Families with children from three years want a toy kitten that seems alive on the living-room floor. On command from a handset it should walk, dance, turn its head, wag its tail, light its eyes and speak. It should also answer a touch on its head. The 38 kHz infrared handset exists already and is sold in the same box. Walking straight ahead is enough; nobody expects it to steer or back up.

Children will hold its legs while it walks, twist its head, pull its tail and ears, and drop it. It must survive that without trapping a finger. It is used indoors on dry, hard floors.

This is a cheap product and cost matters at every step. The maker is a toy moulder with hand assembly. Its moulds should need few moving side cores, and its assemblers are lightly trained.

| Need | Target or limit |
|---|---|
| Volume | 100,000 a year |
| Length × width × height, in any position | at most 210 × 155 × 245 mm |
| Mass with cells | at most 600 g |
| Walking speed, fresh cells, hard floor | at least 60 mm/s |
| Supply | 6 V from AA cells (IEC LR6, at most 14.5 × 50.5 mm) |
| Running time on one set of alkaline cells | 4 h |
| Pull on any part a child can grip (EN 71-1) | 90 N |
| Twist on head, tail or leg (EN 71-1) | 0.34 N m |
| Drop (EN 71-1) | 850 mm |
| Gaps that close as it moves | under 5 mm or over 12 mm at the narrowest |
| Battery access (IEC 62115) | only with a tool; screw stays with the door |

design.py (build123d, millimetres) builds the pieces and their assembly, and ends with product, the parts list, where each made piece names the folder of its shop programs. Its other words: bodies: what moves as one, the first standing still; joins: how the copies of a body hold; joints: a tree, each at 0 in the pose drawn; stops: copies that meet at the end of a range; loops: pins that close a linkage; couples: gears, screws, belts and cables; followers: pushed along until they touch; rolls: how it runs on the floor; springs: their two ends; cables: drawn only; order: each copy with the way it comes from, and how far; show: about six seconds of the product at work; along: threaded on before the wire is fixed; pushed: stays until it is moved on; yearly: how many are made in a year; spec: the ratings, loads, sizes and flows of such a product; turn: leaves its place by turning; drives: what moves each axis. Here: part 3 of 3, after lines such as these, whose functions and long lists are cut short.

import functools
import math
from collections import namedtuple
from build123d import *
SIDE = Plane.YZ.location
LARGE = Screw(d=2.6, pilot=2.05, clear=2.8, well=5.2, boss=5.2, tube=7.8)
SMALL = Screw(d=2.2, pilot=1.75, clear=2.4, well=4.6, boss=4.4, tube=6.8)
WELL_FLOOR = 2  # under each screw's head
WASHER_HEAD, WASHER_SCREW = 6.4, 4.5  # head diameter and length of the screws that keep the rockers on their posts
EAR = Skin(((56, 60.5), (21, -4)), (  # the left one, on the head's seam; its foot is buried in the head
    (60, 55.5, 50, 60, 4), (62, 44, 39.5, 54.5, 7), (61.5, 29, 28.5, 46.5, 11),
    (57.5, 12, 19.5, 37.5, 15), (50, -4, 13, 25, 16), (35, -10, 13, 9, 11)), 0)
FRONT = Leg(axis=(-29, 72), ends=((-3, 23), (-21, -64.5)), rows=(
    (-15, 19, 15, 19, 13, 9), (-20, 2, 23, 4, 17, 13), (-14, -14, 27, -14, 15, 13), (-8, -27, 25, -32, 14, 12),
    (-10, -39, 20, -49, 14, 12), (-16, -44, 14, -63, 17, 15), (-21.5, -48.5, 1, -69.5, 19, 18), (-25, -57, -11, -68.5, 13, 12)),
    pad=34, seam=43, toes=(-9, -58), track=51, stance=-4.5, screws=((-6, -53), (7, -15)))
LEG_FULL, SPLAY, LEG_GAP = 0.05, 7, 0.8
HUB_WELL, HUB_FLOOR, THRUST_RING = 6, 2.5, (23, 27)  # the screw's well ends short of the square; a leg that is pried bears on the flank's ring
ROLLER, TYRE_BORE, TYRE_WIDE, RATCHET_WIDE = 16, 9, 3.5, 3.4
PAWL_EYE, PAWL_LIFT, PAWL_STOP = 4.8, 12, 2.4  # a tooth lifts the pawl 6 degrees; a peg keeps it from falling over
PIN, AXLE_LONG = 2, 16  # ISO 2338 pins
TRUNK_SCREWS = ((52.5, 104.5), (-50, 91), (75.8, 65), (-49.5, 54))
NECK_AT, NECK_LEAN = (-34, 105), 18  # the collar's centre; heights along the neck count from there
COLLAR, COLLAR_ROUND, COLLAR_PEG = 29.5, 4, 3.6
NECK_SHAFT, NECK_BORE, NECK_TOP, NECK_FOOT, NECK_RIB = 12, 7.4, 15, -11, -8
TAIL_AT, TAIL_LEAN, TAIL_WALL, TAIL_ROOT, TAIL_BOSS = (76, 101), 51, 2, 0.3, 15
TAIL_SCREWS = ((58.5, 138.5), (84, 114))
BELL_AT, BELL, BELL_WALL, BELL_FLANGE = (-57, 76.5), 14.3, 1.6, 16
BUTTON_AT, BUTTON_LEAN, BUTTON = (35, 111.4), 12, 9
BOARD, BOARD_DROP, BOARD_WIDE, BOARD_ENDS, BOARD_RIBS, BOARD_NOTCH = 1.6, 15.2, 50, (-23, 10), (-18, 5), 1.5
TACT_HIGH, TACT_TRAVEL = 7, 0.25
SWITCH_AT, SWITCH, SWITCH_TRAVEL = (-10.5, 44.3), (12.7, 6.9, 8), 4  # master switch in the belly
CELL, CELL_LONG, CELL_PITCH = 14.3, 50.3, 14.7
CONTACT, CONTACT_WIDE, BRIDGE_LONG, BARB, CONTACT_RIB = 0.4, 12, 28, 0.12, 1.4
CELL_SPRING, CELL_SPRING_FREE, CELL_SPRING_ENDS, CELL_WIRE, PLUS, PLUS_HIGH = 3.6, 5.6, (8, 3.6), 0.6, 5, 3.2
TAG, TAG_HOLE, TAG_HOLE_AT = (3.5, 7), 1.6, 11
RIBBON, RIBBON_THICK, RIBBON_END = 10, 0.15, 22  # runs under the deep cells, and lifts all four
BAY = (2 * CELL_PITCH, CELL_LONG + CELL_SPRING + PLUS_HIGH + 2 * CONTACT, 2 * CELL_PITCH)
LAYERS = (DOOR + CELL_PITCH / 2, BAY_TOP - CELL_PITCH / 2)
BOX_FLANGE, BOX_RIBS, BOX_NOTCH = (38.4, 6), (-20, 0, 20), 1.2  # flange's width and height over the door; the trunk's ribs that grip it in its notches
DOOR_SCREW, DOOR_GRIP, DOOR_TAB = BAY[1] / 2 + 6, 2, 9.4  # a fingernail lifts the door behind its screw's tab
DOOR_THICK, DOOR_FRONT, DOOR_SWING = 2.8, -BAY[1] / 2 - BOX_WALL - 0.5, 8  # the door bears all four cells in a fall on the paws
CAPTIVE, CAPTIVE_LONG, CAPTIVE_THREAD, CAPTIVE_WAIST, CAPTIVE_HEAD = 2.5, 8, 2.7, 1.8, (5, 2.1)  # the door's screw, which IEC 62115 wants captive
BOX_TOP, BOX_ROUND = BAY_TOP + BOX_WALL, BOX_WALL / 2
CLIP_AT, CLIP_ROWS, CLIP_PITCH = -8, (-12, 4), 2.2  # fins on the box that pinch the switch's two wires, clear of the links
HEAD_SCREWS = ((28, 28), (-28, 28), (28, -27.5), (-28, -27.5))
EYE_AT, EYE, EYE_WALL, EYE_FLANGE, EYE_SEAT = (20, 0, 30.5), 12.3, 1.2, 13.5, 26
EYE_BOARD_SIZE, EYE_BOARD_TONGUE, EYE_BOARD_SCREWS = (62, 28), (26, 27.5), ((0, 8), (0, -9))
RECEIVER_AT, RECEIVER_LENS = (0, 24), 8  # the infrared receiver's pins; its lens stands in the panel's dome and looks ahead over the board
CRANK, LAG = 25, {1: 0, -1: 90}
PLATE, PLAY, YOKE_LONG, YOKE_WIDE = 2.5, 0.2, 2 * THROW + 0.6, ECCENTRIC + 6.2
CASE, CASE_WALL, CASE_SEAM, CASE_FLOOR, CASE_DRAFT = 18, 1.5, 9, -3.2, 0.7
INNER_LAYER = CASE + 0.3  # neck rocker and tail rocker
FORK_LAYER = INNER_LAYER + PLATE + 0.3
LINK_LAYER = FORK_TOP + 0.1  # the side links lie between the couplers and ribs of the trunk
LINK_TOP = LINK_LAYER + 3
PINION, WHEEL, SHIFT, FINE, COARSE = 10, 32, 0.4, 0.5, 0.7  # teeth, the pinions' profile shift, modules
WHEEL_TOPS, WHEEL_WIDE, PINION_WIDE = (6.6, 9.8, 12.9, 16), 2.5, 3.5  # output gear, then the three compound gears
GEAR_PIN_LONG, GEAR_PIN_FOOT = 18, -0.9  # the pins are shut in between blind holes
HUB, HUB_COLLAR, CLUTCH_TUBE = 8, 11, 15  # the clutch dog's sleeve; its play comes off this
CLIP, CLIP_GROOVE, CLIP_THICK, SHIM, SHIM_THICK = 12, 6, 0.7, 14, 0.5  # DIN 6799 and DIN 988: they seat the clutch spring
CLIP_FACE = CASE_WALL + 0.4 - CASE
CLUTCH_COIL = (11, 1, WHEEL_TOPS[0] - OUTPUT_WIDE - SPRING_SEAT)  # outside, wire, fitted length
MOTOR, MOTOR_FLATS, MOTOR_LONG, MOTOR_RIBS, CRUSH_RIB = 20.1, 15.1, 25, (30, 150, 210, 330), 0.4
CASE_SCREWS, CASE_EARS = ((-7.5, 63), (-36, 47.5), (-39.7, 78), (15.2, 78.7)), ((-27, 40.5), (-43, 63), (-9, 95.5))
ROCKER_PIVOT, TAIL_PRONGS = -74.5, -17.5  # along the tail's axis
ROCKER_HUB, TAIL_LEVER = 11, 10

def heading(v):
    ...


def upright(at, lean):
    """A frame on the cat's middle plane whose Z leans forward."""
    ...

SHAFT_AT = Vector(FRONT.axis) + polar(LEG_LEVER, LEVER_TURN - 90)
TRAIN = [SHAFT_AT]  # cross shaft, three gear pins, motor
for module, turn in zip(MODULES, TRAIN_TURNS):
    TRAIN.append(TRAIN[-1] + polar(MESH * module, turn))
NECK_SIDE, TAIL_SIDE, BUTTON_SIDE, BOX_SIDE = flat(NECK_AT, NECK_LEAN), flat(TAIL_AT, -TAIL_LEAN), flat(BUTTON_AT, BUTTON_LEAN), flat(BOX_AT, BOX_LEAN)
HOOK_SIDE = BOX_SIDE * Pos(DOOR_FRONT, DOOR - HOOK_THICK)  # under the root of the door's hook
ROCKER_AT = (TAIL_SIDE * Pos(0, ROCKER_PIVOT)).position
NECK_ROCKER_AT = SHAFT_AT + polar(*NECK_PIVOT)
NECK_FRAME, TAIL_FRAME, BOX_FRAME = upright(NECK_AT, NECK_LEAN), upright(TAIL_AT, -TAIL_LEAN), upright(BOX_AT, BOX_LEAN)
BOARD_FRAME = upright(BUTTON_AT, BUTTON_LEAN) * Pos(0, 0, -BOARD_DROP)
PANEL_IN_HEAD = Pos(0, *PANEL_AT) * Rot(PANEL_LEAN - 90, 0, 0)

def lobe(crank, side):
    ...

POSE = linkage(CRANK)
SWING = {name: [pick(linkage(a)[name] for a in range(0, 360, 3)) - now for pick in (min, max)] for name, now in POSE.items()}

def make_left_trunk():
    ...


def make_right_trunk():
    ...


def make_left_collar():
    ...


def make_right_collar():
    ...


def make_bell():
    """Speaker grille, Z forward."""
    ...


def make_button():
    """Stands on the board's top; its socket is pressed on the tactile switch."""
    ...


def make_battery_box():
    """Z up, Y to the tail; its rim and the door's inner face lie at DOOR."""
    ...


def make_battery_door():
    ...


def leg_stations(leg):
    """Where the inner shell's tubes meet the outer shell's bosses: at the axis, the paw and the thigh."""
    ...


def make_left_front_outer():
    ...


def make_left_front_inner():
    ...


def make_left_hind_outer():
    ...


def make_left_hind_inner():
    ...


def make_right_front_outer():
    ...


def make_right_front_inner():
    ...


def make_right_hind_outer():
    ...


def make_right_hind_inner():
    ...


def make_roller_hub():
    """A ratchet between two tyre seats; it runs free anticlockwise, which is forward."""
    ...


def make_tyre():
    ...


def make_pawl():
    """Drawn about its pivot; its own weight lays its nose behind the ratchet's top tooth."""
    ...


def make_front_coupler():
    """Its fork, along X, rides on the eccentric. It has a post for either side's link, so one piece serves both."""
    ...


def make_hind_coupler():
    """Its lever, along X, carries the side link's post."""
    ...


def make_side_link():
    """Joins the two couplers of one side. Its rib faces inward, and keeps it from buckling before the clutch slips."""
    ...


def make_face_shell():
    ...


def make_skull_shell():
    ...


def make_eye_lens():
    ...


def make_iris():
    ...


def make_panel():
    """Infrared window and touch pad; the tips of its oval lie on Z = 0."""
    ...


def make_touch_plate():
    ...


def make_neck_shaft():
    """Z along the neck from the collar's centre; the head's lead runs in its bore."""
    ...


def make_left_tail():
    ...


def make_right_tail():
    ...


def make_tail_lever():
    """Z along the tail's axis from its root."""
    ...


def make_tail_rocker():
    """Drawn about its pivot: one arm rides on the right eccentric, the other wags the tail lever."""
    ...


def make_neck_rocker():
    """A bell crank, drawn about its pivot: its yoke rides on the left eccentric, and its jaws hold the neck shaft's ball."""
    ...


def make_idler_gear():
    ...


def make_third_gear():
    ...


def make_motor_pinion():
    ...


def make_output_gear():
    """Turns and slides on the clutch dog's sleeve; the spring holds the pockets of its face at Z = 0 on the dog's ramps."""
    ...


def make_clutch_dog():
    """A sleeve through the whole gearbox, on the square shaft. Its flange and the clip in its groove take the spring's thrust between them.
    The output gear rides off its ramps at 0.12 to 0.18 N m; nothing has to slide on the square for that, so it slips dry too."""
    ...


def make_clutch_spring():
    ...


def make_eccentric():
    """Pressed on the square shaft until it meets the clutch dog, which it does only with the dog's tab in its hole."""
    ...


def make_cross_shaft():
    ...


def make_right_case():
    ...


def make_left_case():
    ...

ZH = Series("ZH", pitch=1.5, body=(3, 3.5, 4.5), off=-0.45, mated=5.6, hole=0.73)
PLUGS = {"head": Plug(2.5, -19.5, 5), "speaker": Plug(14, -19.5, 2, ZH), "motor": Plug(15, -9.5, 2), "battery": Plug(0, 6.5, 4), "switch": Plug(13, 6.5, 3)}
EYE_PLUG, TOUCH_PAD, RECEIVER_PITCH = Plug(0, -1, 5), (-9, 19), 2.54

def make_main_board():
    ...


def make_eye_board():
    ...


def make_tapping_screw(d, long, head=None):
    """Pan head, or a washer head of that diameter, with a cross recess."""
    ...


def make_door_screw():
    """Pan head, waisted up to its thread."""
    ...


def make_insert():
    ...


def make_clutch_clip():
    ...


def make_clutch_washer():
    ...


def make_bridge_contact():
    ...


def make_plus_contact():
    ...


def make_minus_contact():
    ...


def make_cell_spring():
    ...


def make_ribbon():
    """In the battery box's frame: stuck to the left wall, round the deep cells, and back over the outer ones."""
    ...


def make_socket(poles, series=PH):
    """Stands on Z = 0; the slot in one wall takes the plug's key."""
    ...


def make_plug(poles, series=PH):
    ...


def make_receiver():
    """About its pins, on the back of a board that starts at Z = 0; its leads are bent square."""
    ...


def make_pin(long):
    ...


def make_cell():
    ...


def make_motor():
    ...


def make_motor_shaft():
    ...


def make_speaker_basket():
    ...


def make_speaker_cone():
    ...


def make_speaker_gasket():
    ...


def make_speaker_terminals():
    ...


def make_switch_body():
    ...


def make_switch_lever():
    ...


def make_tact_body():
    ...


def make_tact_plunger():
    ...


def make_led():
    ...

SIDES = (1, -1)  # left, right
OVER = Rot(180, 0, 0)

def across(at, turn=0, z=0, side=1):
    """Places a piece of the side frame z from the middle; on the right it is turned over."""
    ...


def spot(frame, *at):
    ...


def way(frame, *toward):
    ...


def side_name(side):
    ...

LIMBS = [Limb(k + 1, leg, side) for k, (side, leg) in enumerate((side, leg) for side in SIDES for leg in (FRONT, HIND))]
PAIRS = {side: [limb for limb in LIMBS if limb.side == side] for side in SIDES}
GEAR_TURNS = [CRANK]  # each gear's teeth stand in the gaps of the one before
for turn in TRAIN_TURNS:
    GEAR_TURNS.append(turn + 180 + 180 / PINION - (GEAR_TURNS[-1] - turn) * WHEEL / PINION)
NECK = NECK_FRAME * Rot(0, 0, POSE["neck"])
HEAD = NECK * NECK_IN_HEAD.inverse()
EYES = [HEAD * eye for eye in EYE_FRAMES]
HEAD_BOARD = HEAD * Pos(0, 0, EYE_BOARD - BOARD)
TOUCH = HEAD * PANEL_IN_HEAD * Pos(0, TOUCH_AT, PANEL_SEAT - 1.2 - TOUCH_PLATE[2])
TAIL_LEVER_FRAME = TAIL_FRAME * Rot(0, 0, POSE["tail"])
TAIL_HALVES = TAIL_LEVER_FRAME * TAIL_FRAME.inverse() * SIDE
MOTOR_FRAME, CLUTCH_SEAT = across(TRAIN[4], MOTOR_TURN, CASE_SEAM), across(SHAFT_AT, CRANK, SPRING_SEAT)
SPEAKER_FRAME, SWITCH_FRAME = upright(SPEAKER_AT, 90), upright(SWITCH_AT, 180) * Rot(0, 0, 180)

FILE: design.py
def on_box_end(x, z, end, x_dir=(0, 0, 1)):
    """On the battery box's front (-1) or rear (1) wall, Z into the bay."""
    return BOX_FRAME * Plane((x, end * BAY[1] / 2, z), x_dir=x_dir, z_dir=(0, -end, 0)).location


# The four cells lie in series, each with its minus on a spring.
CELL_SEATS = [on_box_end(side * CELL_PITCH / 2, LAYERS[layer], side * (1 - 2 * layer)) * Pos(0, 0, CONTACT)
              for side, layer in ((1, 1), (1, 0), (-1, 0), (-1, 1))]
BRIDGES = [*(on_box_end(side * CELL_PITCH / 2, sum(LAYERS) / 2, -1, (0, 0, -side)) for side in SIDES), on_box_end(0, LAYERS[0], 1, (-1, 0, 0))]
END_CONTACTS = [on_box_end(side * CELL_PITCH / 2, LAYERS[1], 1) for side in SIDES]  # plus, minus
SOCKETS = {name: BOARD_FRAME * Pos(x, y) * OVER for name, (x, y, *_) in PLUGS.items()} | {"eyes": HEAD_BOARD * Pos(*EYE_PLUG[:2]) * OVER}
ALL_PLUGS = PLUGS | {"eyes": EYE_PLUG}
PLUG_KINDS = {"Small": ("speaker",), "Two-pole": ("motor",), "Three-pole": ("switch",), "Four-pole": ("battery",), "Five-pole": ("head", "eyes")}


# ================================================================ product
PALE, PINK, WHITE = "#ecd9e8 plastic", "#f27fbd plastic", "white plastic"
ACETAL, LEFT, RIGHT = "acetal (POM)", [1, 0, 0], [-1, 0, 0]
MOTOR_NAME = "small brushed DC motor 130, 6 V, 12500 rpm, knurled shaft end"
SPEAKER_NAME = "small loudspeaker 28 x 5, 8 ohm, 0.5 W"
SWITCH_NAME = "slide switch SPDT, 12.7 x 6.9, 4 mm travel, lever 4"
TACT_NAME = "tactile switch 6 x 6 x 7, through-hole, 1.6 N"
CONTACTS_NAME = f"set of barbed AA battery contact plates, {BRIDGE_LONG} x {CONTACT_WIDE} and single, with conical springs {CELL_SPRING_FREE} free"
PLUG_COPIES = {name: [f"{kind} {part}-{k + 1}" for part in ("socket", "plug")] for kind, names in PLUG_KINDS.items() for k, name in enumerate(names)}
LEG_SHELLS = [copy[:-2] for limb in LIMBS for copy in (limb.outer, limb.inner)]


def made(material, finish, *names, **more):
    return {name: {"folder": name.lower().replace(" ", "_"), "material": material, "finish": finish, **more} for name in names}


def bought(what, *names, **more):
    return {name: {"bought": what, **more} for name in names}


def copies(name, count):
    return [f"{name}-{k + 1}" for k in range(count)]


def hinge(name, moves, at, axis=LEFT, on="trunk", **more):
    swing = {"range": SWING[name]} if name in SWING else {}
    return {"name": name, "type": "hinge", "on": on, "moves": moves, "at": at, "axis": axis, **swing, **more}


def in_slot(slot, pin, at, along, axis=LEFT):
    return {"between": [slot, pin], "type": "slot", "at": at, "axis": axis, "along": along}


def on_lobe(side, layer):
    return spot(across(lobe(CRANK, side), 0, layer + PLATE / 2, side), 0, 0)


def on_post(limb):
    return spot(across(limb.post, 0, (LINK_LAYER + LINK_TOP) / 2, limb.side), 0, 0)


def put(what, toward=None, travel=60):
    step = {"put": [what] if isinstance(what, str) else what}
    return {**step, "from": toward, "travel": travel} if toward else step


def group(name, *steps):
    return {"group": name, "steps": list(steps)}


def leg_steps(limb):
    inward, n = [-limb.side, 0, 0], limb.number
    return [group(f"{limb.name} roller", put(f"Roller hub-{n}"), put(limb.tyres[0], LEFT, 10), put(limb.tyres[1], RIGHT, 10)),
            group(f"{limb.name} leg", put(limb.outer), put(f"Roller axle-{n}", inward), put(f"@{limb.name} roller", inward), put(f"Pawl-{n}", inward),
                  put(limb.inner, inward), put(limb.screws, inward))]


def side_steps(side):
    """One trunk half with its legs, which the link joins to each other."""
    inward, limbs = [-side, 0, 0], PAIRS[side]
    return [put(f"{side_name(side).capitalize()} trunk-1"), put(f"Side link-{SIDES.index(side) + 1}", inward),
            *(put(limb.coupler_copy, inward) for limb in limbs), *(put(f"@{limb.name} leg", [side, 0, 0]) for limb in limbs),
            put([f"Hub screw-{limb.number}" for limb in limbs], inward)]


def lead(d, colour, *points):
    """A wire through (body, x, y, z), or through places in the trunk."""
    bodies, places = zip(*((p[0], Vector(p[1:])) if isinstance(p[0], str) else ("trunk", Vector(p)) for p in points))
    steps = [(b - a).normalized() for a, b in zip(places, places[1:])]
    headings = [(a + b).normalized() for a, b in zip(steps[:1] + steps, steps + steps[-1:])]
    return {"d": d, "finish": f"{colour} plastic", "through": [[body, list(place), list(toward)] for body, place, toward in zip(bodies, places, headings)]}


def into_plug(name, pin):
    """The last stretch of a wire, to its socket's pin."""
    series = ALL_PLUGS[name].series
    return [spot(SOCKETS[name], pin * series.pitch / 2, 0, z) for z in (series.mated + 0.5, series.body[2] - 1)]


def down_to_plug(name, pin):
    """Between the motor and the main board's front edge, and up into a plug of the front row."""
    x, mated = pin * PLUGS[name].series.pitch / 2, PLUGS[name].series.mated
    return [*(spot(SOCKETS[name], x, y, z) for y, z in ((9, -7.5), (6.2, 0.5), (4.8, mated), (2.6, mated + 3.2))), *into_plug(name, pin)]


def over_box(slot):
    """Up the battery box's front, and through one slot of the clips on its top."""
    x, z = CLIP_AT + slot * CLIP_PITCH / 2, BOX_TOP + 1.4
    return [spot(BOX_FRAME, x, -5.5 - BAY[1] / 2, z - 5.5), *(spot(BOX_FRAME, x, y, z) for y in (-BAY[1] / 2, *CLIP_ROWS, CLIP_ROWS[1] + 4))]


def head_core(pin, colour):
    """One of the five wires that run side by side from the eye board down the neck, with a slack loop, to the main board."""
    x = 0.95 * pin
    in_head = [*into_plug("eyes", 2 * pin)[::-1], *(spot(NECK, x, 0, z) for z in (30, NECK_TOP))]
    in_trunk = [spot(NECK, x, 0, NECK_FOOT), (x - 6, 0.7 * x - 26, 87), (x - 12.5, -17.5, 92), (x - 9, -9, 100.6), (x - 2, 0, 101.5)]
    return lead(0.9, colour, *(("head", *p) for p in in_head), *in_trunk, *down_to_plug("head", 2 * pin))


TAGS = [spot(contact, TAG_HOLE_AT, 0, CONTACT) for contact in END_CONTACTS]
BACK, UP_NECK, UP_BOARD, DOWN_BOX = way(HEAD, 0, 0, -1), way(NECK, 0, 0, 1), way(BOARD_FRAME, 0, 0, 1), way(BOX_FRAME, 0, 0, -1)
TAIL_RIGHT, DOWN_BOARD = way(TAIL_HALVES, 0, 0, -1), way(BOARD_FRAME, 0, 0, -1)
GEARS = ("crank", "third gear", "second gear", "first gear", "rotor")
MINUS_CONTACTS = ("Bridge contact-1", "Bridge contact-3", "Bridge contact-2", "Minus contact-1")  # each carries one cell's spring
GEAR_COPIES = ("Output gear-1", "Third gear-1", "Idler gear-1", "Idler gear-2", "Motor pinion-1")

product = {
    "name": "Remote-controlled walking robot kitten",
    "yearly": 100000,
    "pieces": {
        **made("ABS", PALE, "Left trunk", "Right trunk", "Face shell", "Skull shell", *LEG_SHELLS, "Button", "Battery box", "Battery door"),
        **made("ABS", PINK, "Left collar", "Right collar", "Left tail", "Right tail"),
        **made("ABS", "#ff6fa5 plastic", "Bell"),
        **made("ABS", "#1b1c40 plastic", "Iris"),
        **made("ABS", WHITE, "Left case", "Right case"),
        **made("PC", "clear", "Eye lens"),
        **made("PC", "#1c2a5e plastic", "Panel"),
        **made("TPE", "#4a4a4c plastic", "Tyre"),
        **made(ACETAL, WHITE, "Motor pinion", "Idler gear", "Third gear", "Output gear", "Clutch dog", "Eccentric", "Front coupler",
               "Hind coupler", "Side link", "Neck rocker", "Neck shaft", "Tail rocker", "Tail lever", "Roller hub", "Pawl"),
        **made("steel C45", "steel", "Cross shaft"),
        **made("spring steel", "steel", "Clutch spring"),
        **made("brass C260", "brass", "Touch plate"),
        **made("FR4", "green", "Main board"),
        **made("FR4", "black", "Eye board"),
        **bought("TAPPING 2.6x8", "Trunk screw", "Head screw"),
        **bought("TAPPING 2.6x16", "Hub screw"),
        **bought("TAPPING 2.2x9.5", "Leg screw"),
        **bought("TAPPING 2.2x6.5", "Tail screw", "Collar screw", "Case screw", "Board screw"),
        **bought("captive pan head screw M2.5 x 8, waisted shank", "Door screw", material="steel", finish="zinc steel", grams=0.45,
                 threads=[{"male": True, "d": CAPTIVE, "pitch": 0.45, "from": [0, 0, CAPTIVE_THREAD - CAPTIVE_LONG], "to": [0, 0, -CAPTIVE_LONG]}]),
        **bought("INSERT M2.5x4", "Door insert"),
        **bought(f"DIN6799 {CLIP_GROOVE}", "Clutch clip"),
        **bought(f"shim ring DIN 988 {HUB} x {SHIM} x {SHIM_THICK}", "Clutch washer", material="steel", finish="steel", grams=0.4),
        **bought("washer-head tapping screw 2.2 x 4.5", "Rocker screw", material="steel", finish="zinc steel", grams=0.3,
                 threads=[{"male": True, "d": SMALL.d, "pitch": -0.8, "from": [0, 0, 0], "to": [0, 0, -WASHER_SCREW]}]),
        **bought(f"ISO2338 {PIN}x{GEAR_PIN_LONG}", "Gear pin"),
        **bought(f"ISO2338 {PIN}x{AXLE_LONG}", "Roller axle"),
        **bought("CELL AA", "Cell"),
        **bought(CONTACTS_NAME, "Bridge contact", material="spring steel", finish="nickel", grams=1.2),
        **bought(CONTACTS_NAME, "Plus contact", "Minus contact", material="spring steel", finish="nickel", grams=0.55),
        **bought(CONTACTS_NAME, "Cell spring", material="spring steel", finish="nickel", grams=0.15, flexible=True),
        **bought(f"battery pull ribbon {RIBBON} wide, one end self-adhesive", "Ribbon", material="fabric", finish="white", grams=0.1, flexible=True),
        **{f"{kind} {part}": {"bought": f"JST {PLUGS[name].series.name} {what}, {PLUGS[name].poles} poles", "material": "PA6", "finish": WHITE,
                              "grams": round(0.035 * PLUGS[name].poles * PLUGS[name].series.pitch, 2)}
           for kind, (name, *_) in PLUG_KINDS.items() for part, what in (("socket", "top-entry header"), ("plug", "crimp housing"))},
        **bought("infrared receiver TSOP38238, 38 kHz", "Infrared receiver", material="epoxy", finish="black plastic", grams=0.3),
        **bought("LED 3", "Eye LED"),
        **bought(MOTOR_NAME, "Motor", material="steel", finish="zinc steel", grams=16.6),
        **bought(MOTOR_NAME, "Motor shaft", material="steel", finish="steel", grams=0.27),
        **bought(SPEAKER_NAME, "Speaker basket", material="zinc steel", finish="zinc steel", grams=5.2),
        **bought(SPEAKER_NAME, "Speaker cone", material="paper or polyester film", finish="black", grams=0.16, flexible=True),
        **bought(SPEAKER_NAME, "Speaker gasket", material="grey board", finish="grey", grams=0.08),
        **bought(SPEAKER_NAME, "Speaker terminals", material="epoxy board with solder pads", finish="green", grams=0.03),
        **bought(SWITCH_NAME, "Master switch", material="steel", finish="zinc steel", grams=1.54),
        **bought(SWITCH_NAME, "Switch lever", material="PA6", finish="black plastic", grams=0.3),
        **bought(TACT_NAME, "Tactile switch", material="PA6", finish="black plastic", grams=0.25),
        **bought(TACT_NAME, "Switch plunger", material="PA6", finish="black plastic", grams=0.05),
    },
    "bodies": {
        "trunk": ["Left trunk-1", "Right trunk-1"],
        "crank": ["Cross shaft-1", "Output gear-1", "Clutch dog-1", "Clutch spring-1", "Clutch washer-1", "Clutch clip-1", *copies("Eccentric", 2)],
        **{name: [copy] for name, copy in zip(GEARS[1:4], GEAR_COPIES[1:4])},
        "rotor": ["Motor shaft-1", "Motor pinion-1"],
        **{f"{limb.name} leg": [limb.outer, limb.inner, limb.coupler_copy, *limb.screws, f"Hub screw-{limb.number}", f"Roller axle-{limb.number}"]
           for limb in LIMBS},
        **{f"{limb.name} roller": [f"Roller hub-{limb.number}", *limb.tyres] for limb in LIMBS},
        **{f"{limb.name} pawl": [f"Pawl-{limb.number}"] for limb in LIMBS},
        "left link": ["Side link-1"], "right link": ["Side link-2"],
        "neck rocker": ["Neck rocker-1"], "tail rocker": ["Tail rocker-1"],
        "head": ["Neck shaft-1", "Face shell-1", "Skull shell-1", "Panel-1", "Touch plate-1", "Eye board-1", "Infrared receiver-1", *PLUG_COPIES["eyes"],
                 *copies("Eye lens", 2), *copies("Iris", 2), *copies("Eye LED", 2), *copies("Board screw", 2), *copies("Head screw", 4)],
        "tail": ["Tail lever-1", "Left tail-1", "Right tail-1", *copies("Tail screw", 2)],
        "button": ["Button-1", "Switch plunger-1"],
        "switch lever": ["Switch lever-1"],
    },
    "joins": [
        *([pin, "Right case-1", "press"] for pin in copies("Gear pin", 3)),
        *([hub, "Cross shaft-1", "press"] for hub in copies("Eccentric", 2)),
        ["Motor pinion-1", "Motor shaft-1", "press"],
        *([tyre, f"Roller hub-{limb.number}", "press"] for limb in LIMBS for tyre in limb.tyres),
        ["Button-1", "Switch plunger-1", "press"],
        ["Tactile switch-1", "Main board-1", "solder"],
        *([part, "Eye board-1", "solder"] for part in (*copies("Eye LED", 2), "Infrared receiver-1", PLUG_COPIES["eyes"][0])),
        *([PLUG_COPIES[name][0], "Main board-1", "solder"] for name in PLUGS),
        *([plug, socket, "press"] for socket, plug in PLUG_COPIES.values()),
        *([part, "Battery box-1", "press"] for part in (*copies("Bridge contact", 3), "Plus contact-1", "Minus contact-1", "Door insert-1")),
        ["Ribbon-1", "Battery box-1", "glue"],
        ["Left collar-1", "Right collar-1", "press"],
        ["Touch plate-1", "Panel-1", "glue"], ["Panel-1", "Face shell-1", "glue"],
    ],
    "joints": [
        *(hinge(name, name, [CASE_SEAM, at.X, at.Y]) for name, at in zip(GEARS, TRAIN)),
        *(hinge(limb.joint, f"{limb.name} leg", [limb.side * limb.leg.pad, *limb.leg.axis]) for limb in LIMBS),
        *(hinge(f"{limb.name} roller", f"{limb.name} roller", spot(limb.roller, 0, 0), on=f"{limb.name} leg") for limb in LIMBS),
        *(hinge(f"{limb.name} pawl", f"{limb.name} pawl", spot(limb.pawl, 0, 0), on=f"{limb.name} leg", range=[-PAWL_LIFT, 0]) for limb in LIMBS),
        *(hinge(f"{side_name(side)} link", f"{side_name(side)} link", on_post(hind), on=f"{hind.name} leg") for side, (_, hind) in PAIRS.items()),
        hinge("neck rocker", "neck rocker", [INNER_LAYER + PLATE / 2, NECK_ROCKER_AT.X, NECK_ROCKER_AT.Y]),
        hinge("neck", "head", [0, *NECK_AT], UP_NECK),
        hinge("tail rocker", "tail rocker", [-FORK_LAYER, ROCKER_AT.X, ROCKER_AT.Y]),
        hinge("tail", "tail", [0, *TAIL_AT], way(TAIL_FRAME, 0, 0, 1)),
        {"name": "button", "type": "slide", "on": "trunk", "moves": "button", "at": [0, *BUTTON_AT], "axis": UP_BOARD, "range": [-TACT_TRAVEL, 0]},
        {"name": "master switch", "type": "slide", "on": "trunk", "moves": "switch lever", "at": spot(SWITCH_FRAME, 0, 0, SWITCH[2]),
         "axis": LEFT, "range": [-SWITCH_TRAVEL, 0]},
    ],
    "stops": [{"joint": f"{limb.name} pawl", "at": -PAWL_LIFT, "between": [f"Pawl-{limb.number}", limb.outer]} for limb in LIMBS],
    "couples": [{"follows": GEARS[k + 1], "drive": GEARS[k], "ratio": -WHEEL / PINION, "between": [GEAR_COPIES[k + 1], GEAR_COPIES[k]]} for k in range(4)],
    "loops": [
        *(in_slot(f"{limb.name} leg", "crank", on_lobe(limb.side, FORK_LAYER), way(limb.coupler, 1, 0, 0)) for limb in LIMBS if limb.front),
        *({"between": [f"{side_name(side)} link", f"{front.name} leg"], "at": on_post(front), "axis": LEFT} for side, (front, _) in PAIRS.items()),
        *(in_slot(name, "crank", on_lobe(side, INNER_LAYER), way(across(pivot, heading(lobe(CRANK, side) - pivot)), 1, 0, 0))
          for name, pivot, side in (("neck rocker", NECK_ROCKER_AT, 1), ("tail rocker", ROCKER_AT, -1))),
        in_slot("tail rocker", "tail", spot(TAIL_LEVER_FRAME, -TAIL_LEVER, 0, TAIL_PRONGS),
                way(TAIL_FRAME * Rot(POSE["tail rocker"], 0, 0), TAIL_PRONGS - ROCKER_PIVOT, 0, TAIL_LEVER), way(TAIL_FRAME, 0, 0, 1)),
    ],
    "followers": [*({"joint": f"{limb.name} pawl", "between": [f"Pawl-{limb.number}", f"Roller hub-{limb.number}"], "toward": 1} for limb in LIMBS),
                  {"joint": "neck", "between": ["Neck shaft-1", "Neck rocker-1"], "pushed": True}],  # the jaws push the ball either way
    "springs": [{"copy": "Clutch spring-1", "from": ["crank", spot(CLUTCH_SEAT, 0, 0, 0)], "to": ["crank", spot(CLUTCH_SEAT, 0, 0, CLUTCH_COIL[2])]},
                *({"copy": spring, "from": ["trunk", spot(seat, 0, 0, 0)], "to": ["trunk", spot(seat, 0, 0, CELL_SPRING)]}
                  for spring, seat in zip(copies("Cell spring", 4), CELL_SEATS))],
    "rolls": {"along": [0, -1, 0], "wheels": [[f"{limb.name} roller", *limb.tyres] for limb in LIMBS]},
    "drives": [{"joint": "crank", "by": ["Motor-1", "Motor shaft-1"], "rated": 0.055, "peak": 0.15, "speed": 520}],  # 105:1; the clutch limits the peak
    # Supply: four AA cells, 6 V, 1.5 A at most, to the outer poles of plug J1, then through a polarity guard and the master switch (plug J5) to two resettable fuses of 0.5 A.
    # One feeds the regulators, the other the motor bridge with 6 V (motor 0.3 A, 1 A stalled, plug J2); a shunt tells the controller of a held leg, and it stops.
    # The pawls carry the cat ahead whichever way the motor turns: it walks on a steady run, and dances on short runs to and fro.
    # 3.3 V, 30 mA, is always on for controller and sound memory, and takes microamps asleep. A second 3.3 V rail, 0.3 A, is on only while the cat is awake:
    # it feeds the amplifier (speaker, plug J3) and the head.
    # Five wires (plug J4) bring that rail, ground and the eyes' drive to the eye board, and the infrared and touch signals back; one more joins the touch plate.
    # The button on the main board wakes the cat and puts it to sleep; the master switch cuts everything.
    "cables": [
        lead(1.1, "red", TAGS[0], (6.5, 52, 80), (4.5, 49.5, 84), *into_plug("battery", 3)),
        lead(1.1, "black", TAGS[1], (-6, 52, 79.5), (-4, 49.5, 84), *into_plug("battery", -3)),
        *(lead(1.1, "red", spot(SWITCH_FRAME, 2.35 * (1 - pin), 0, -3.2), (2 * pin - 4.5, -8, 54), *over_box(pin),
               (pin - 2, 41 - pin, 76), (pin + 8, 46.5 - pin, 79.5), *into_plug("switch", pin - 1)) for pin in SIDES),
        lead(1.1, "red", spot(MOTOR_FRAME, MOTOR * 0.33, 0, -MOTOR_LONG - 3), (-21, 6, 90), (-19, 17, 79), (-8, 27, 78), (8, 31, 78), *into_plug("motor", -1)),
        lead(1.1, "black", spot(MOTOR_FRAME, -MOTOR * 0.33, 0, -MOTOR_LONG - 3), (-20, 13, 76.5), (-8, 24, 76), (10, 30, 76), *into_plug("motor", 1)),
        *(lead(0.9, "white", spot(SPEAKER_FRAME, 1.35 * pin, -8.9, -3.9), (pin - 3.5, -46.7, 66.3), (pin - 13, -38, 78), (pin - 17, -19, 94),
               (pin - 10, -10, 102.4), (pin + 2, -4, 103.2), (pin + 10, 2, 101.5), *down_to_plug("speaker", pin)) for pin in SIDES),
        *(head_core(k - 2, colour) for k, colour in enumerate(("black", "red", "yellow", "green", "white"))),
        lead(0.8, "yellow", *(("head", *p) for p in (spot(TOUCH, TOUCH_PAD[0], 0, 0), spot(TOUCH, TOUCH_PAD[0], -1, -6),
                                                     spot(HEAD_BOARD, *TOUCH_PAD, -5), spot(HEAD_BOARD, *TOUCH_PAD, 0)))),
    ],
    "order": [
        *(step for limb in LIMBS for step in leg_steps(limb)),
        group("motor", put(["Motor-1", "Motor shaft-1"]), put("Motor pinion-1", LEFT, 10)),
        group("clutch", put("Clutch dog-1"), *(put(copy, RIGHT, 40) for copy in ("Output gear-1", "Clutch spring-1", "Clutch washer-1")),
              put("Clutch clip-1", way(CLUTCH_SEAT, -1, 0, 0), 15), put("Cross shaft-1", LEFT)),
        group("gearbox", put("Right case-1"), put(copies("Gear pin", 3), LEFT), put("@motor", LEFT), put("@clutch", LEFT),
              *(put(copy, LEFT) for copy in GEAR_COPIES[1:4]), put("Left case-1", LEFT), put(copies("Case screw", 4), LEFT),
              put("Eccentric-1", LEFT), put("Eccentric-2", RIGHT)),
        group("battery box", put("Battery box-1"), put("Door insert-1", DOWN_BOX, 10), put("Plus contact-1", DOWN_BOX),
              *(put([MINUS_CONTACTS[k - 1], f"Cell spring-{k}"], DOWN_BOX) for k in (4, 3, 2, 1)), put("Ribbon-1", DOWN_BOX)),
        group("main board", put("Main board-1"), put([PLUG_COPIES[name][0] for name in PLUGS], DOWN_BOARD, 10),
              put(["Tactile switch-1", "Switch plunger-1"], UP_BOARD, 10), put("Button-1", UP_BOARD, 10)),
        group("eye board", put("Eye board-1"), put(copies("Eye LED", 2), way(HEAD, 0, 0, 1), 10), put(["Infrared receiver-1", PLUG_COPIES["eyes"][0]], BACK, 10)),
        group("panel", put("Panel-1"), put("Touch plate-1", way(TOUCH, 0, 0, -1), 10)),
        group("head", put("Face shell-1"), {"put": ["@panel"], "path": [way(TOUCH, 0, 0, -9), way(HEAD, 0, 0, -50)]}, put(copies("Eye lens", 2), BACK),
              put(copies("Iris", 2), BACK), {"put": ["@eye board"], "path": [way(HEAD, 0, 0, -2), way(HEAD, 0, -5, 0), way(HEAD, 0, 0, -50)]},
              put(copies("Board screw", 2), BACK), put(PLUG_COPIES["eyes"][1], BACK, 20),
              put("Neck shaft-1", BACK), put("Skull shell-1", BACK), put(copies("Head screw", 4), BACK)),
        group("tail", put("Left tail-1"), put("Tail lever-1", TAIL_RIGHT), put("Right tail-1", TAIL_RIGHT), put(copies("Tail screw", 2), TAIL_RIGHT)),
        group("left side", *side_steps(1)),
        # The right half lies open, and each member is hooked up in view. The left half brings only its fork, which is steered by its leg from outside.
        *side_steps(-1), put("Tail rocker-1", LEFT), put("Rocker screw-2", LEFT), put("@tail", LEFT), put("@gearbox", LEFT, 80),
        put("@battery box", LEFT), put(["Master switch-1", "Switch lever-1"], LEFT), put("Bell-1", LEFT),
        put([f"Speaker {part}-1" for part in ("basket", "cone", "gasket", "terminals")], LEFT),
        put("@head", LEFT, 140), put("Neck rocker-1", LEFT), put("Rocker screw-1", LEFT), put("@main board", LEFT),
        *({"put": [PLUG_COPIES[name][1]], "path": [way(BOARD_FRAME, 0, 0, -7), [60, 0, 0]]} for name in PLUGS),
        put("@left side", LEFT), put(copies("Trunk screw", 4), RIGHT),
        put("Left collar-1", LEFT), put("Right collar-1", RIGHT), put("Collar screw-1", RIGHT),
        put(["Cell-1", "Cell-4"], DOWN_BOX), put(["Cell-2", "Cell-3"], DOWN_BOX),  # each goes in slanted, minus first against its spring
        {**put("Battery door-1", way(BOX_FRAME * Rot(-DOOR_SWING, 0, 0), 0, 1, 0), 90),  # hook first, then it swings shut
         "turn": {"at": spot(SIDE * HOOK_SIDE, -0.5, 0), "axis": LEFT, "angle": -DOOR_SWING}},
        put("Door screw-1", DOWN_BOX, 20),
    ],
    "show": [
        {"move": {"master switch": -SWITCH_TRAVEL}, "seconds": 0.3},
        {"move": {"button": -TACT_TRAVEL}, "seconds": 0.2},
        {"move": {"button": 0}, "light": True, "seconds": 0.3},
        {"move": {"crank": 2160, "roll": 330}, "seconds": 5.2, "steady": True},
    ],
    "spec": {
        "size": [190, 130, 220],
        "grams": 520,  # with cells; an estimate
        "volts": 6, "run_hours": 4,  # about 0.4 A from alkaline cells
        "work": [{"drive": "crank", "by": "motor", "out": joint, "travel": 20, "newtons": 60, "rated": 55} for joint in ("left shoulder", "left hip")],
        "loads": [  # a child's pull and twist, after EN 71-1
            {"on": "Left tail-1", "newtons": 90, "way": way(TAIL_FRAME, 0, 0, 1), "at": spot(TAIL_FRAME, 0, 0, 10)},
            {"on": "Left tail-1", "newtons": 90, "way": way(TAIL_FRAME, 0, 0, 1), "at": spot(TAIL_HALVES, *TAIL_SCREWS[0], 4)},
            {"on": "Face shell-1", "newtons": 90, "way": way(HEAD, 0.5, 0.87, 0), "at": spot(HEAD, *EAR.rows[1][2:4], 5)},
            {"on": "Left front outer-1", "newtons": 90, "way": LEFT, "at": spot(LIMBS[0].frame, *FRONT.screws[0], FRONT.track + 10)},
            {"on": "Bell-1", "newtons": 90, "way": [0, -1, 0]},
            {"on": "Face shell-1", "newtons": 90, "way": UP_NECK, "at": spot(NECK, 0, 0, 85)},
            *({"joint": joint, "newton_metres": 0.34} for joint in ("neck", "tail", "left shoulder", "left hip"))],
    },
}

if __name__ == "__main__":
    small, large, long_screw = make_tapping_screw(SMALL.d, 6.5), make_tapping_screw(LARGE.d, 8), make_tapping_screw(LARGE.d, 16)
    leg_screw, washer_screw = make_tapping_screw(SMALL.d, 9.5), make_tapping_screw(SMALL.d, WASHER_SCREW, WASHER_HEAD)
    front_coupler, hind_coupler, side_link, eccentric = make_front_coupler(), make_hind_coupler(), make_side_link(), make_eccentric()
    hub, tyre, pawl, axle, gear_pin, idler = make_roller_hub(), make_tyre(), make_pawl(), make_pin(AXLE_LONG), make_pin(GEAR_PIN_LONG), make_idler_gear()
    lens, iris, led = make_eye_lens(), make_iris(), make_led()
    cell, cell_spring, bridge = make_cell(), make_cell_spring(), make_bridge_contact()
    five_pole_socket, five_pole_plug = make_socket(5), make_plug(5)
    from_right = Pos(0, 0, -WELL_FLOOR) * OVER
    assembly = Compound(children=[
        SIDE * make_left_trunk(),  # Left trunk-1
        SIDE * make_right_trunk(),  # Right trunk-1
        *[SIDE * Pos(*at) * from_right * large for at in TRUNK_SCREWS],  # Trunk screw
        SIDE * NECK_SIDE * make_left_collar(),  # Left collar-1
        SIDE * NECK_SIDE * make_right_collar(),  # Right collar-1
        SIDE * NECK_SIDE * Pos(COLLAR, 0) * from_right * small,  # Collar screw-1
        upright(BELL_AT, 90) * make_bell(),  # Bell-1
        SPEAKER_FRAME * make_speaker_basket(),  # Speaker basket-1
        SPEAKER_FRAME * make_speaker_cone(),  # Speaker cone-1
        SPEAKER_FRAME * make_speaker_gasket(),  # Speaker gasket-1
        SPEAKER_FRAME * make_speaker_terminals(),  # Speaker terminals-1
        BOARD_FRAME * make_main_board(),  # Main board-1
        BOARD_FRAME * Pos(0, 0, BOARD) * make_tact_body(),  # Tactile switch-1
        BOARD_FRAME * Pos(0, 0, BOARD) * make_tact_plunger(),  # Switch plunger-1
        BOARD_FRAME * Pos(0, 0, BOARD) * make_button(),  # Button-1
        SOCKETS["speaker"] * make_socket(2, ZH),  # Small socket-1
        SOCKETS["speaker"] * make_plug(2, ZH),  # Small plug-1
        SOCKETS["motor"] * make_socket(2),  # Two-pole socket-1
        SOCKETS["motor"] * make_plug(2),  # Two-pole plug-1
        SOCKETS["switch"] * make_socket(3),  # Three-pole socket-1
        SOCKETS["switch"] * make_plug(3),  # Three-pole plug-1
        SOCKETS["battery"] * make_socket(4),  # Four-pole socket-1
        SOCKETS["battery"] * make_plug(4),  # Four-pole plug-1
        *[SOCKETS[name] * five_pole_socket for name in PLUG_KINDS["Five-pole"]],  # Five-pole socket
        *[SOCKETS[name] * five_pole_plug for name in PLUG_KINDS["Five-pole"]],  # Five-pole plug
        SWITCH_FRAME * make_switch_body(),  # Master switch-1
        SWITCH_FRAME * make_switch_lever(),  # Switch lever-1
        BOX_FRAME * make_battery_box(),  # Battery box-1
        BOX_FRAME * make_battery_door(),  # Battery door-1
        BOX_FRAME * Pos(0, DOOR_SCREW, CAPTIVE_HEAD[1]) * OVER * make_door_screw(),  # Door screw-1
        BOX_FRAME * Pos(0, DOOR_SCREW, BOX_FLANGE[1]) * OVER * make_insert(),  # Door insert-1
        BOX_FRAME * make_ribbon(),  # Ribbon-1
        *[place * bridge for place in BRIDGES],  # Bridge contact
        END_CONTACTS[0] * make_plus_contact(),  # Plus contact-1
        END_CONTACTS[1] * make_minus_contact(),  # Minus contact-1
        *[seat * cell_spring for seat in CELL_SEATS],  # Cell spring
        *[seat * Pos(0, 0, CELL_SPRING) * cell for seat in CELL_SEATS],  # Cell
        SIDE * make_right_case(),  # Right case-1
        SIDE * make_left_case(),  # Left case-1
        *[across(at, 0, CASE_SEAM + 2) * small for at in CASE_SCREWS],  # Case screw
        MOTOR_FRAME * make_motor(),  # Motor-1
        MOTOR_FRAME * make_motor_shaft(),  # Motor shaft-1
        across(TRAIN[4], GEAR_TURNS[4], WHEEL_TOPS[3] + 0.2) * make_motor_pinion(),  # Motor pinion-1
        *[across(at, 0, GEAR_PIN_FOOT) * gear_pin for at in TRAIN[1:4]],  # Gear pin
        *[across(TRAIN[k], GEAR_TURNS[k], WHEEL_TOPS[k]) * idler for k in (2, 3)],  # Idler gear

        across(TRAIN[1], GEAR_TURNS[1], WHEEL_TOPS[1]) * make_third_gear(),  # Third gear-1
        across(SHAFT_AT, CRANK, WHEEL_TOPS[0]) * OVER * make_output_gear(),  # Output gear-1
        across(SHAFT_AT, CRANK) * make_clutch_dog(),  # Clutch dog-1
        CLUTCH_SEAT * make_clutch_spring(),  # Clutch spring-1
        CLUTCH_SEAT * Pos(0, 0, -SHIM_THICK) * make_clutch_washer(),  # Clutch washer-1
        across(SHAFT_AT, CRANK, CLIP_FACE) * make_clutch_clip(),  # Clutch clip-1
        across(SHAFT_AT, CRANK) * make_cross_shaft(),  # Cross shaft-1
        *[across(SHAFT_AT, CRANK - LAG[side], INNER_LAYER, side) * eccentric for side in SIDES],  # Eccentric
        across(NECK_ROCKER_AT, POSE["neck rocker"]) * make_neck_rocker(),  # Neck rocker-1
        across(NECK_ROCKER_AT, 0, INNER_LAYER + PLATE + 0.2) * washer_screw,  # Rocker screw-1
        across(ROCKER_AT, POSE["tail rocker"]) * make_tail_rocker(),  # Tail rocker-1
        across(ROCKER_AT, 0, 1 - FORK_LAYER) * washer_screw,  # Rocker screw-2
        *[across(front.post, heading(hind.post - front.post), LINK_LAYER, side) * side_link for side, (front, hind) in PAIRS.items()],  # Side link
        *[limb.coupler * front_coupler for limb in LIMBS if limb.front],  # Front coupler
        *[limb.coupler * hind_coupler for limb in LIMBS if not limb.front],  # Hind coupler
        LIMBS[0].frame * make_left_front_outer(),  # Left front outer-1
        LIMBS[0].frame * make_left_front_inner(),  # Left front inner-1
        LIMBS[1].frame * make_left_hind_outer(),  # Left hind outer-1
        LIMBS[1].frame * make_left_hind_inner(),  # Left hind inner-1
        LIMBS[2].frame * make_right_front_outer(),  # Right front outer-1
        LIMBS[2].frame * make_right_front_inner(),  # Right front inner-1
        LIMBS[3].frame * make_right_hind_outer(),  # Right hind outer-1
        LIMBS[3].frame * make_right_hind_inner(),  # Right hind inner-1
        *[limb.screw((0, 0), limb.leg.pad + LEG_GAP - HUB_FLOOR) * long_screw for limb in LIMBS],  # Hub screw
        *[limb.screw(at, z - WELL_FLOOR) * leg_screw for limb in LIMBS for at, z in zip(limb.leg.screws, leg_stations(limb.leg)[1:])],  # Leg screw
        *[limb.roller * Pos(0, 0, -AXLE_LONG / 2) * axle for limb in LIMBS],  # Roller axle
        *[limb.roller * hub for limb in LIMBS],  # Roller hub
        *[limb.roller * turn * Pos(0, 0, RATCHET_WIDE / 2) * tyre for limb in LIMBS for turn in (Pos(), OVER)],  # Tyre
        *[limb.pawl * pawl for limb in LIMBS],  # Pawl
        NECK * make_neck_shaft(),  # Neck shaft-1
        HEAD * make_face_shell(),  # Face shell-1
        HEAD * make_skull_shell(),  # Skull shell-1
        *[HEAD * Pos(*at) * from_right * large for at in HEAD_SCREWS],  # Head screw
        *[eye * lens for eye in EYES],  # Eye lens
        *[eye * iris for eye in EYES],  # Iris
        HEAD_BOARD * make_eye_board(),  # Eye board-1
        *[HEAD_BOARD * Pos(side * EYE_AT[0], EYE_AT[1], BOARD) * led for side in SIDES],  # Eye LED
        HEAD_BOARD * Pos(*RECEIVER_AT) * make_receiver(),  # Infrared receiver-1
        *[HEAD_BOARD * Pos(*at) * OVER * small for at in EYE_BOARD_SCREWS],  # Board screw
        HEAD * PANEL_IN_HEAD * make_panel(),  # Panel-1
        TOUCH * make_touch_plate(),  # Touch plate-1
        TAIL_LEVER_FRAME * make_tail_lever(),  # Tail lever-1
        TAIL_HALVES * make_left_tail(),  # Left tail-1
        TAIL_HALVES * make_right_tail(),  # Right tail-1
        *[TAIL_HALVES * Pos(*at) * from_right * small for at in TAIL_SCREWS],  # Tail screw
    ])
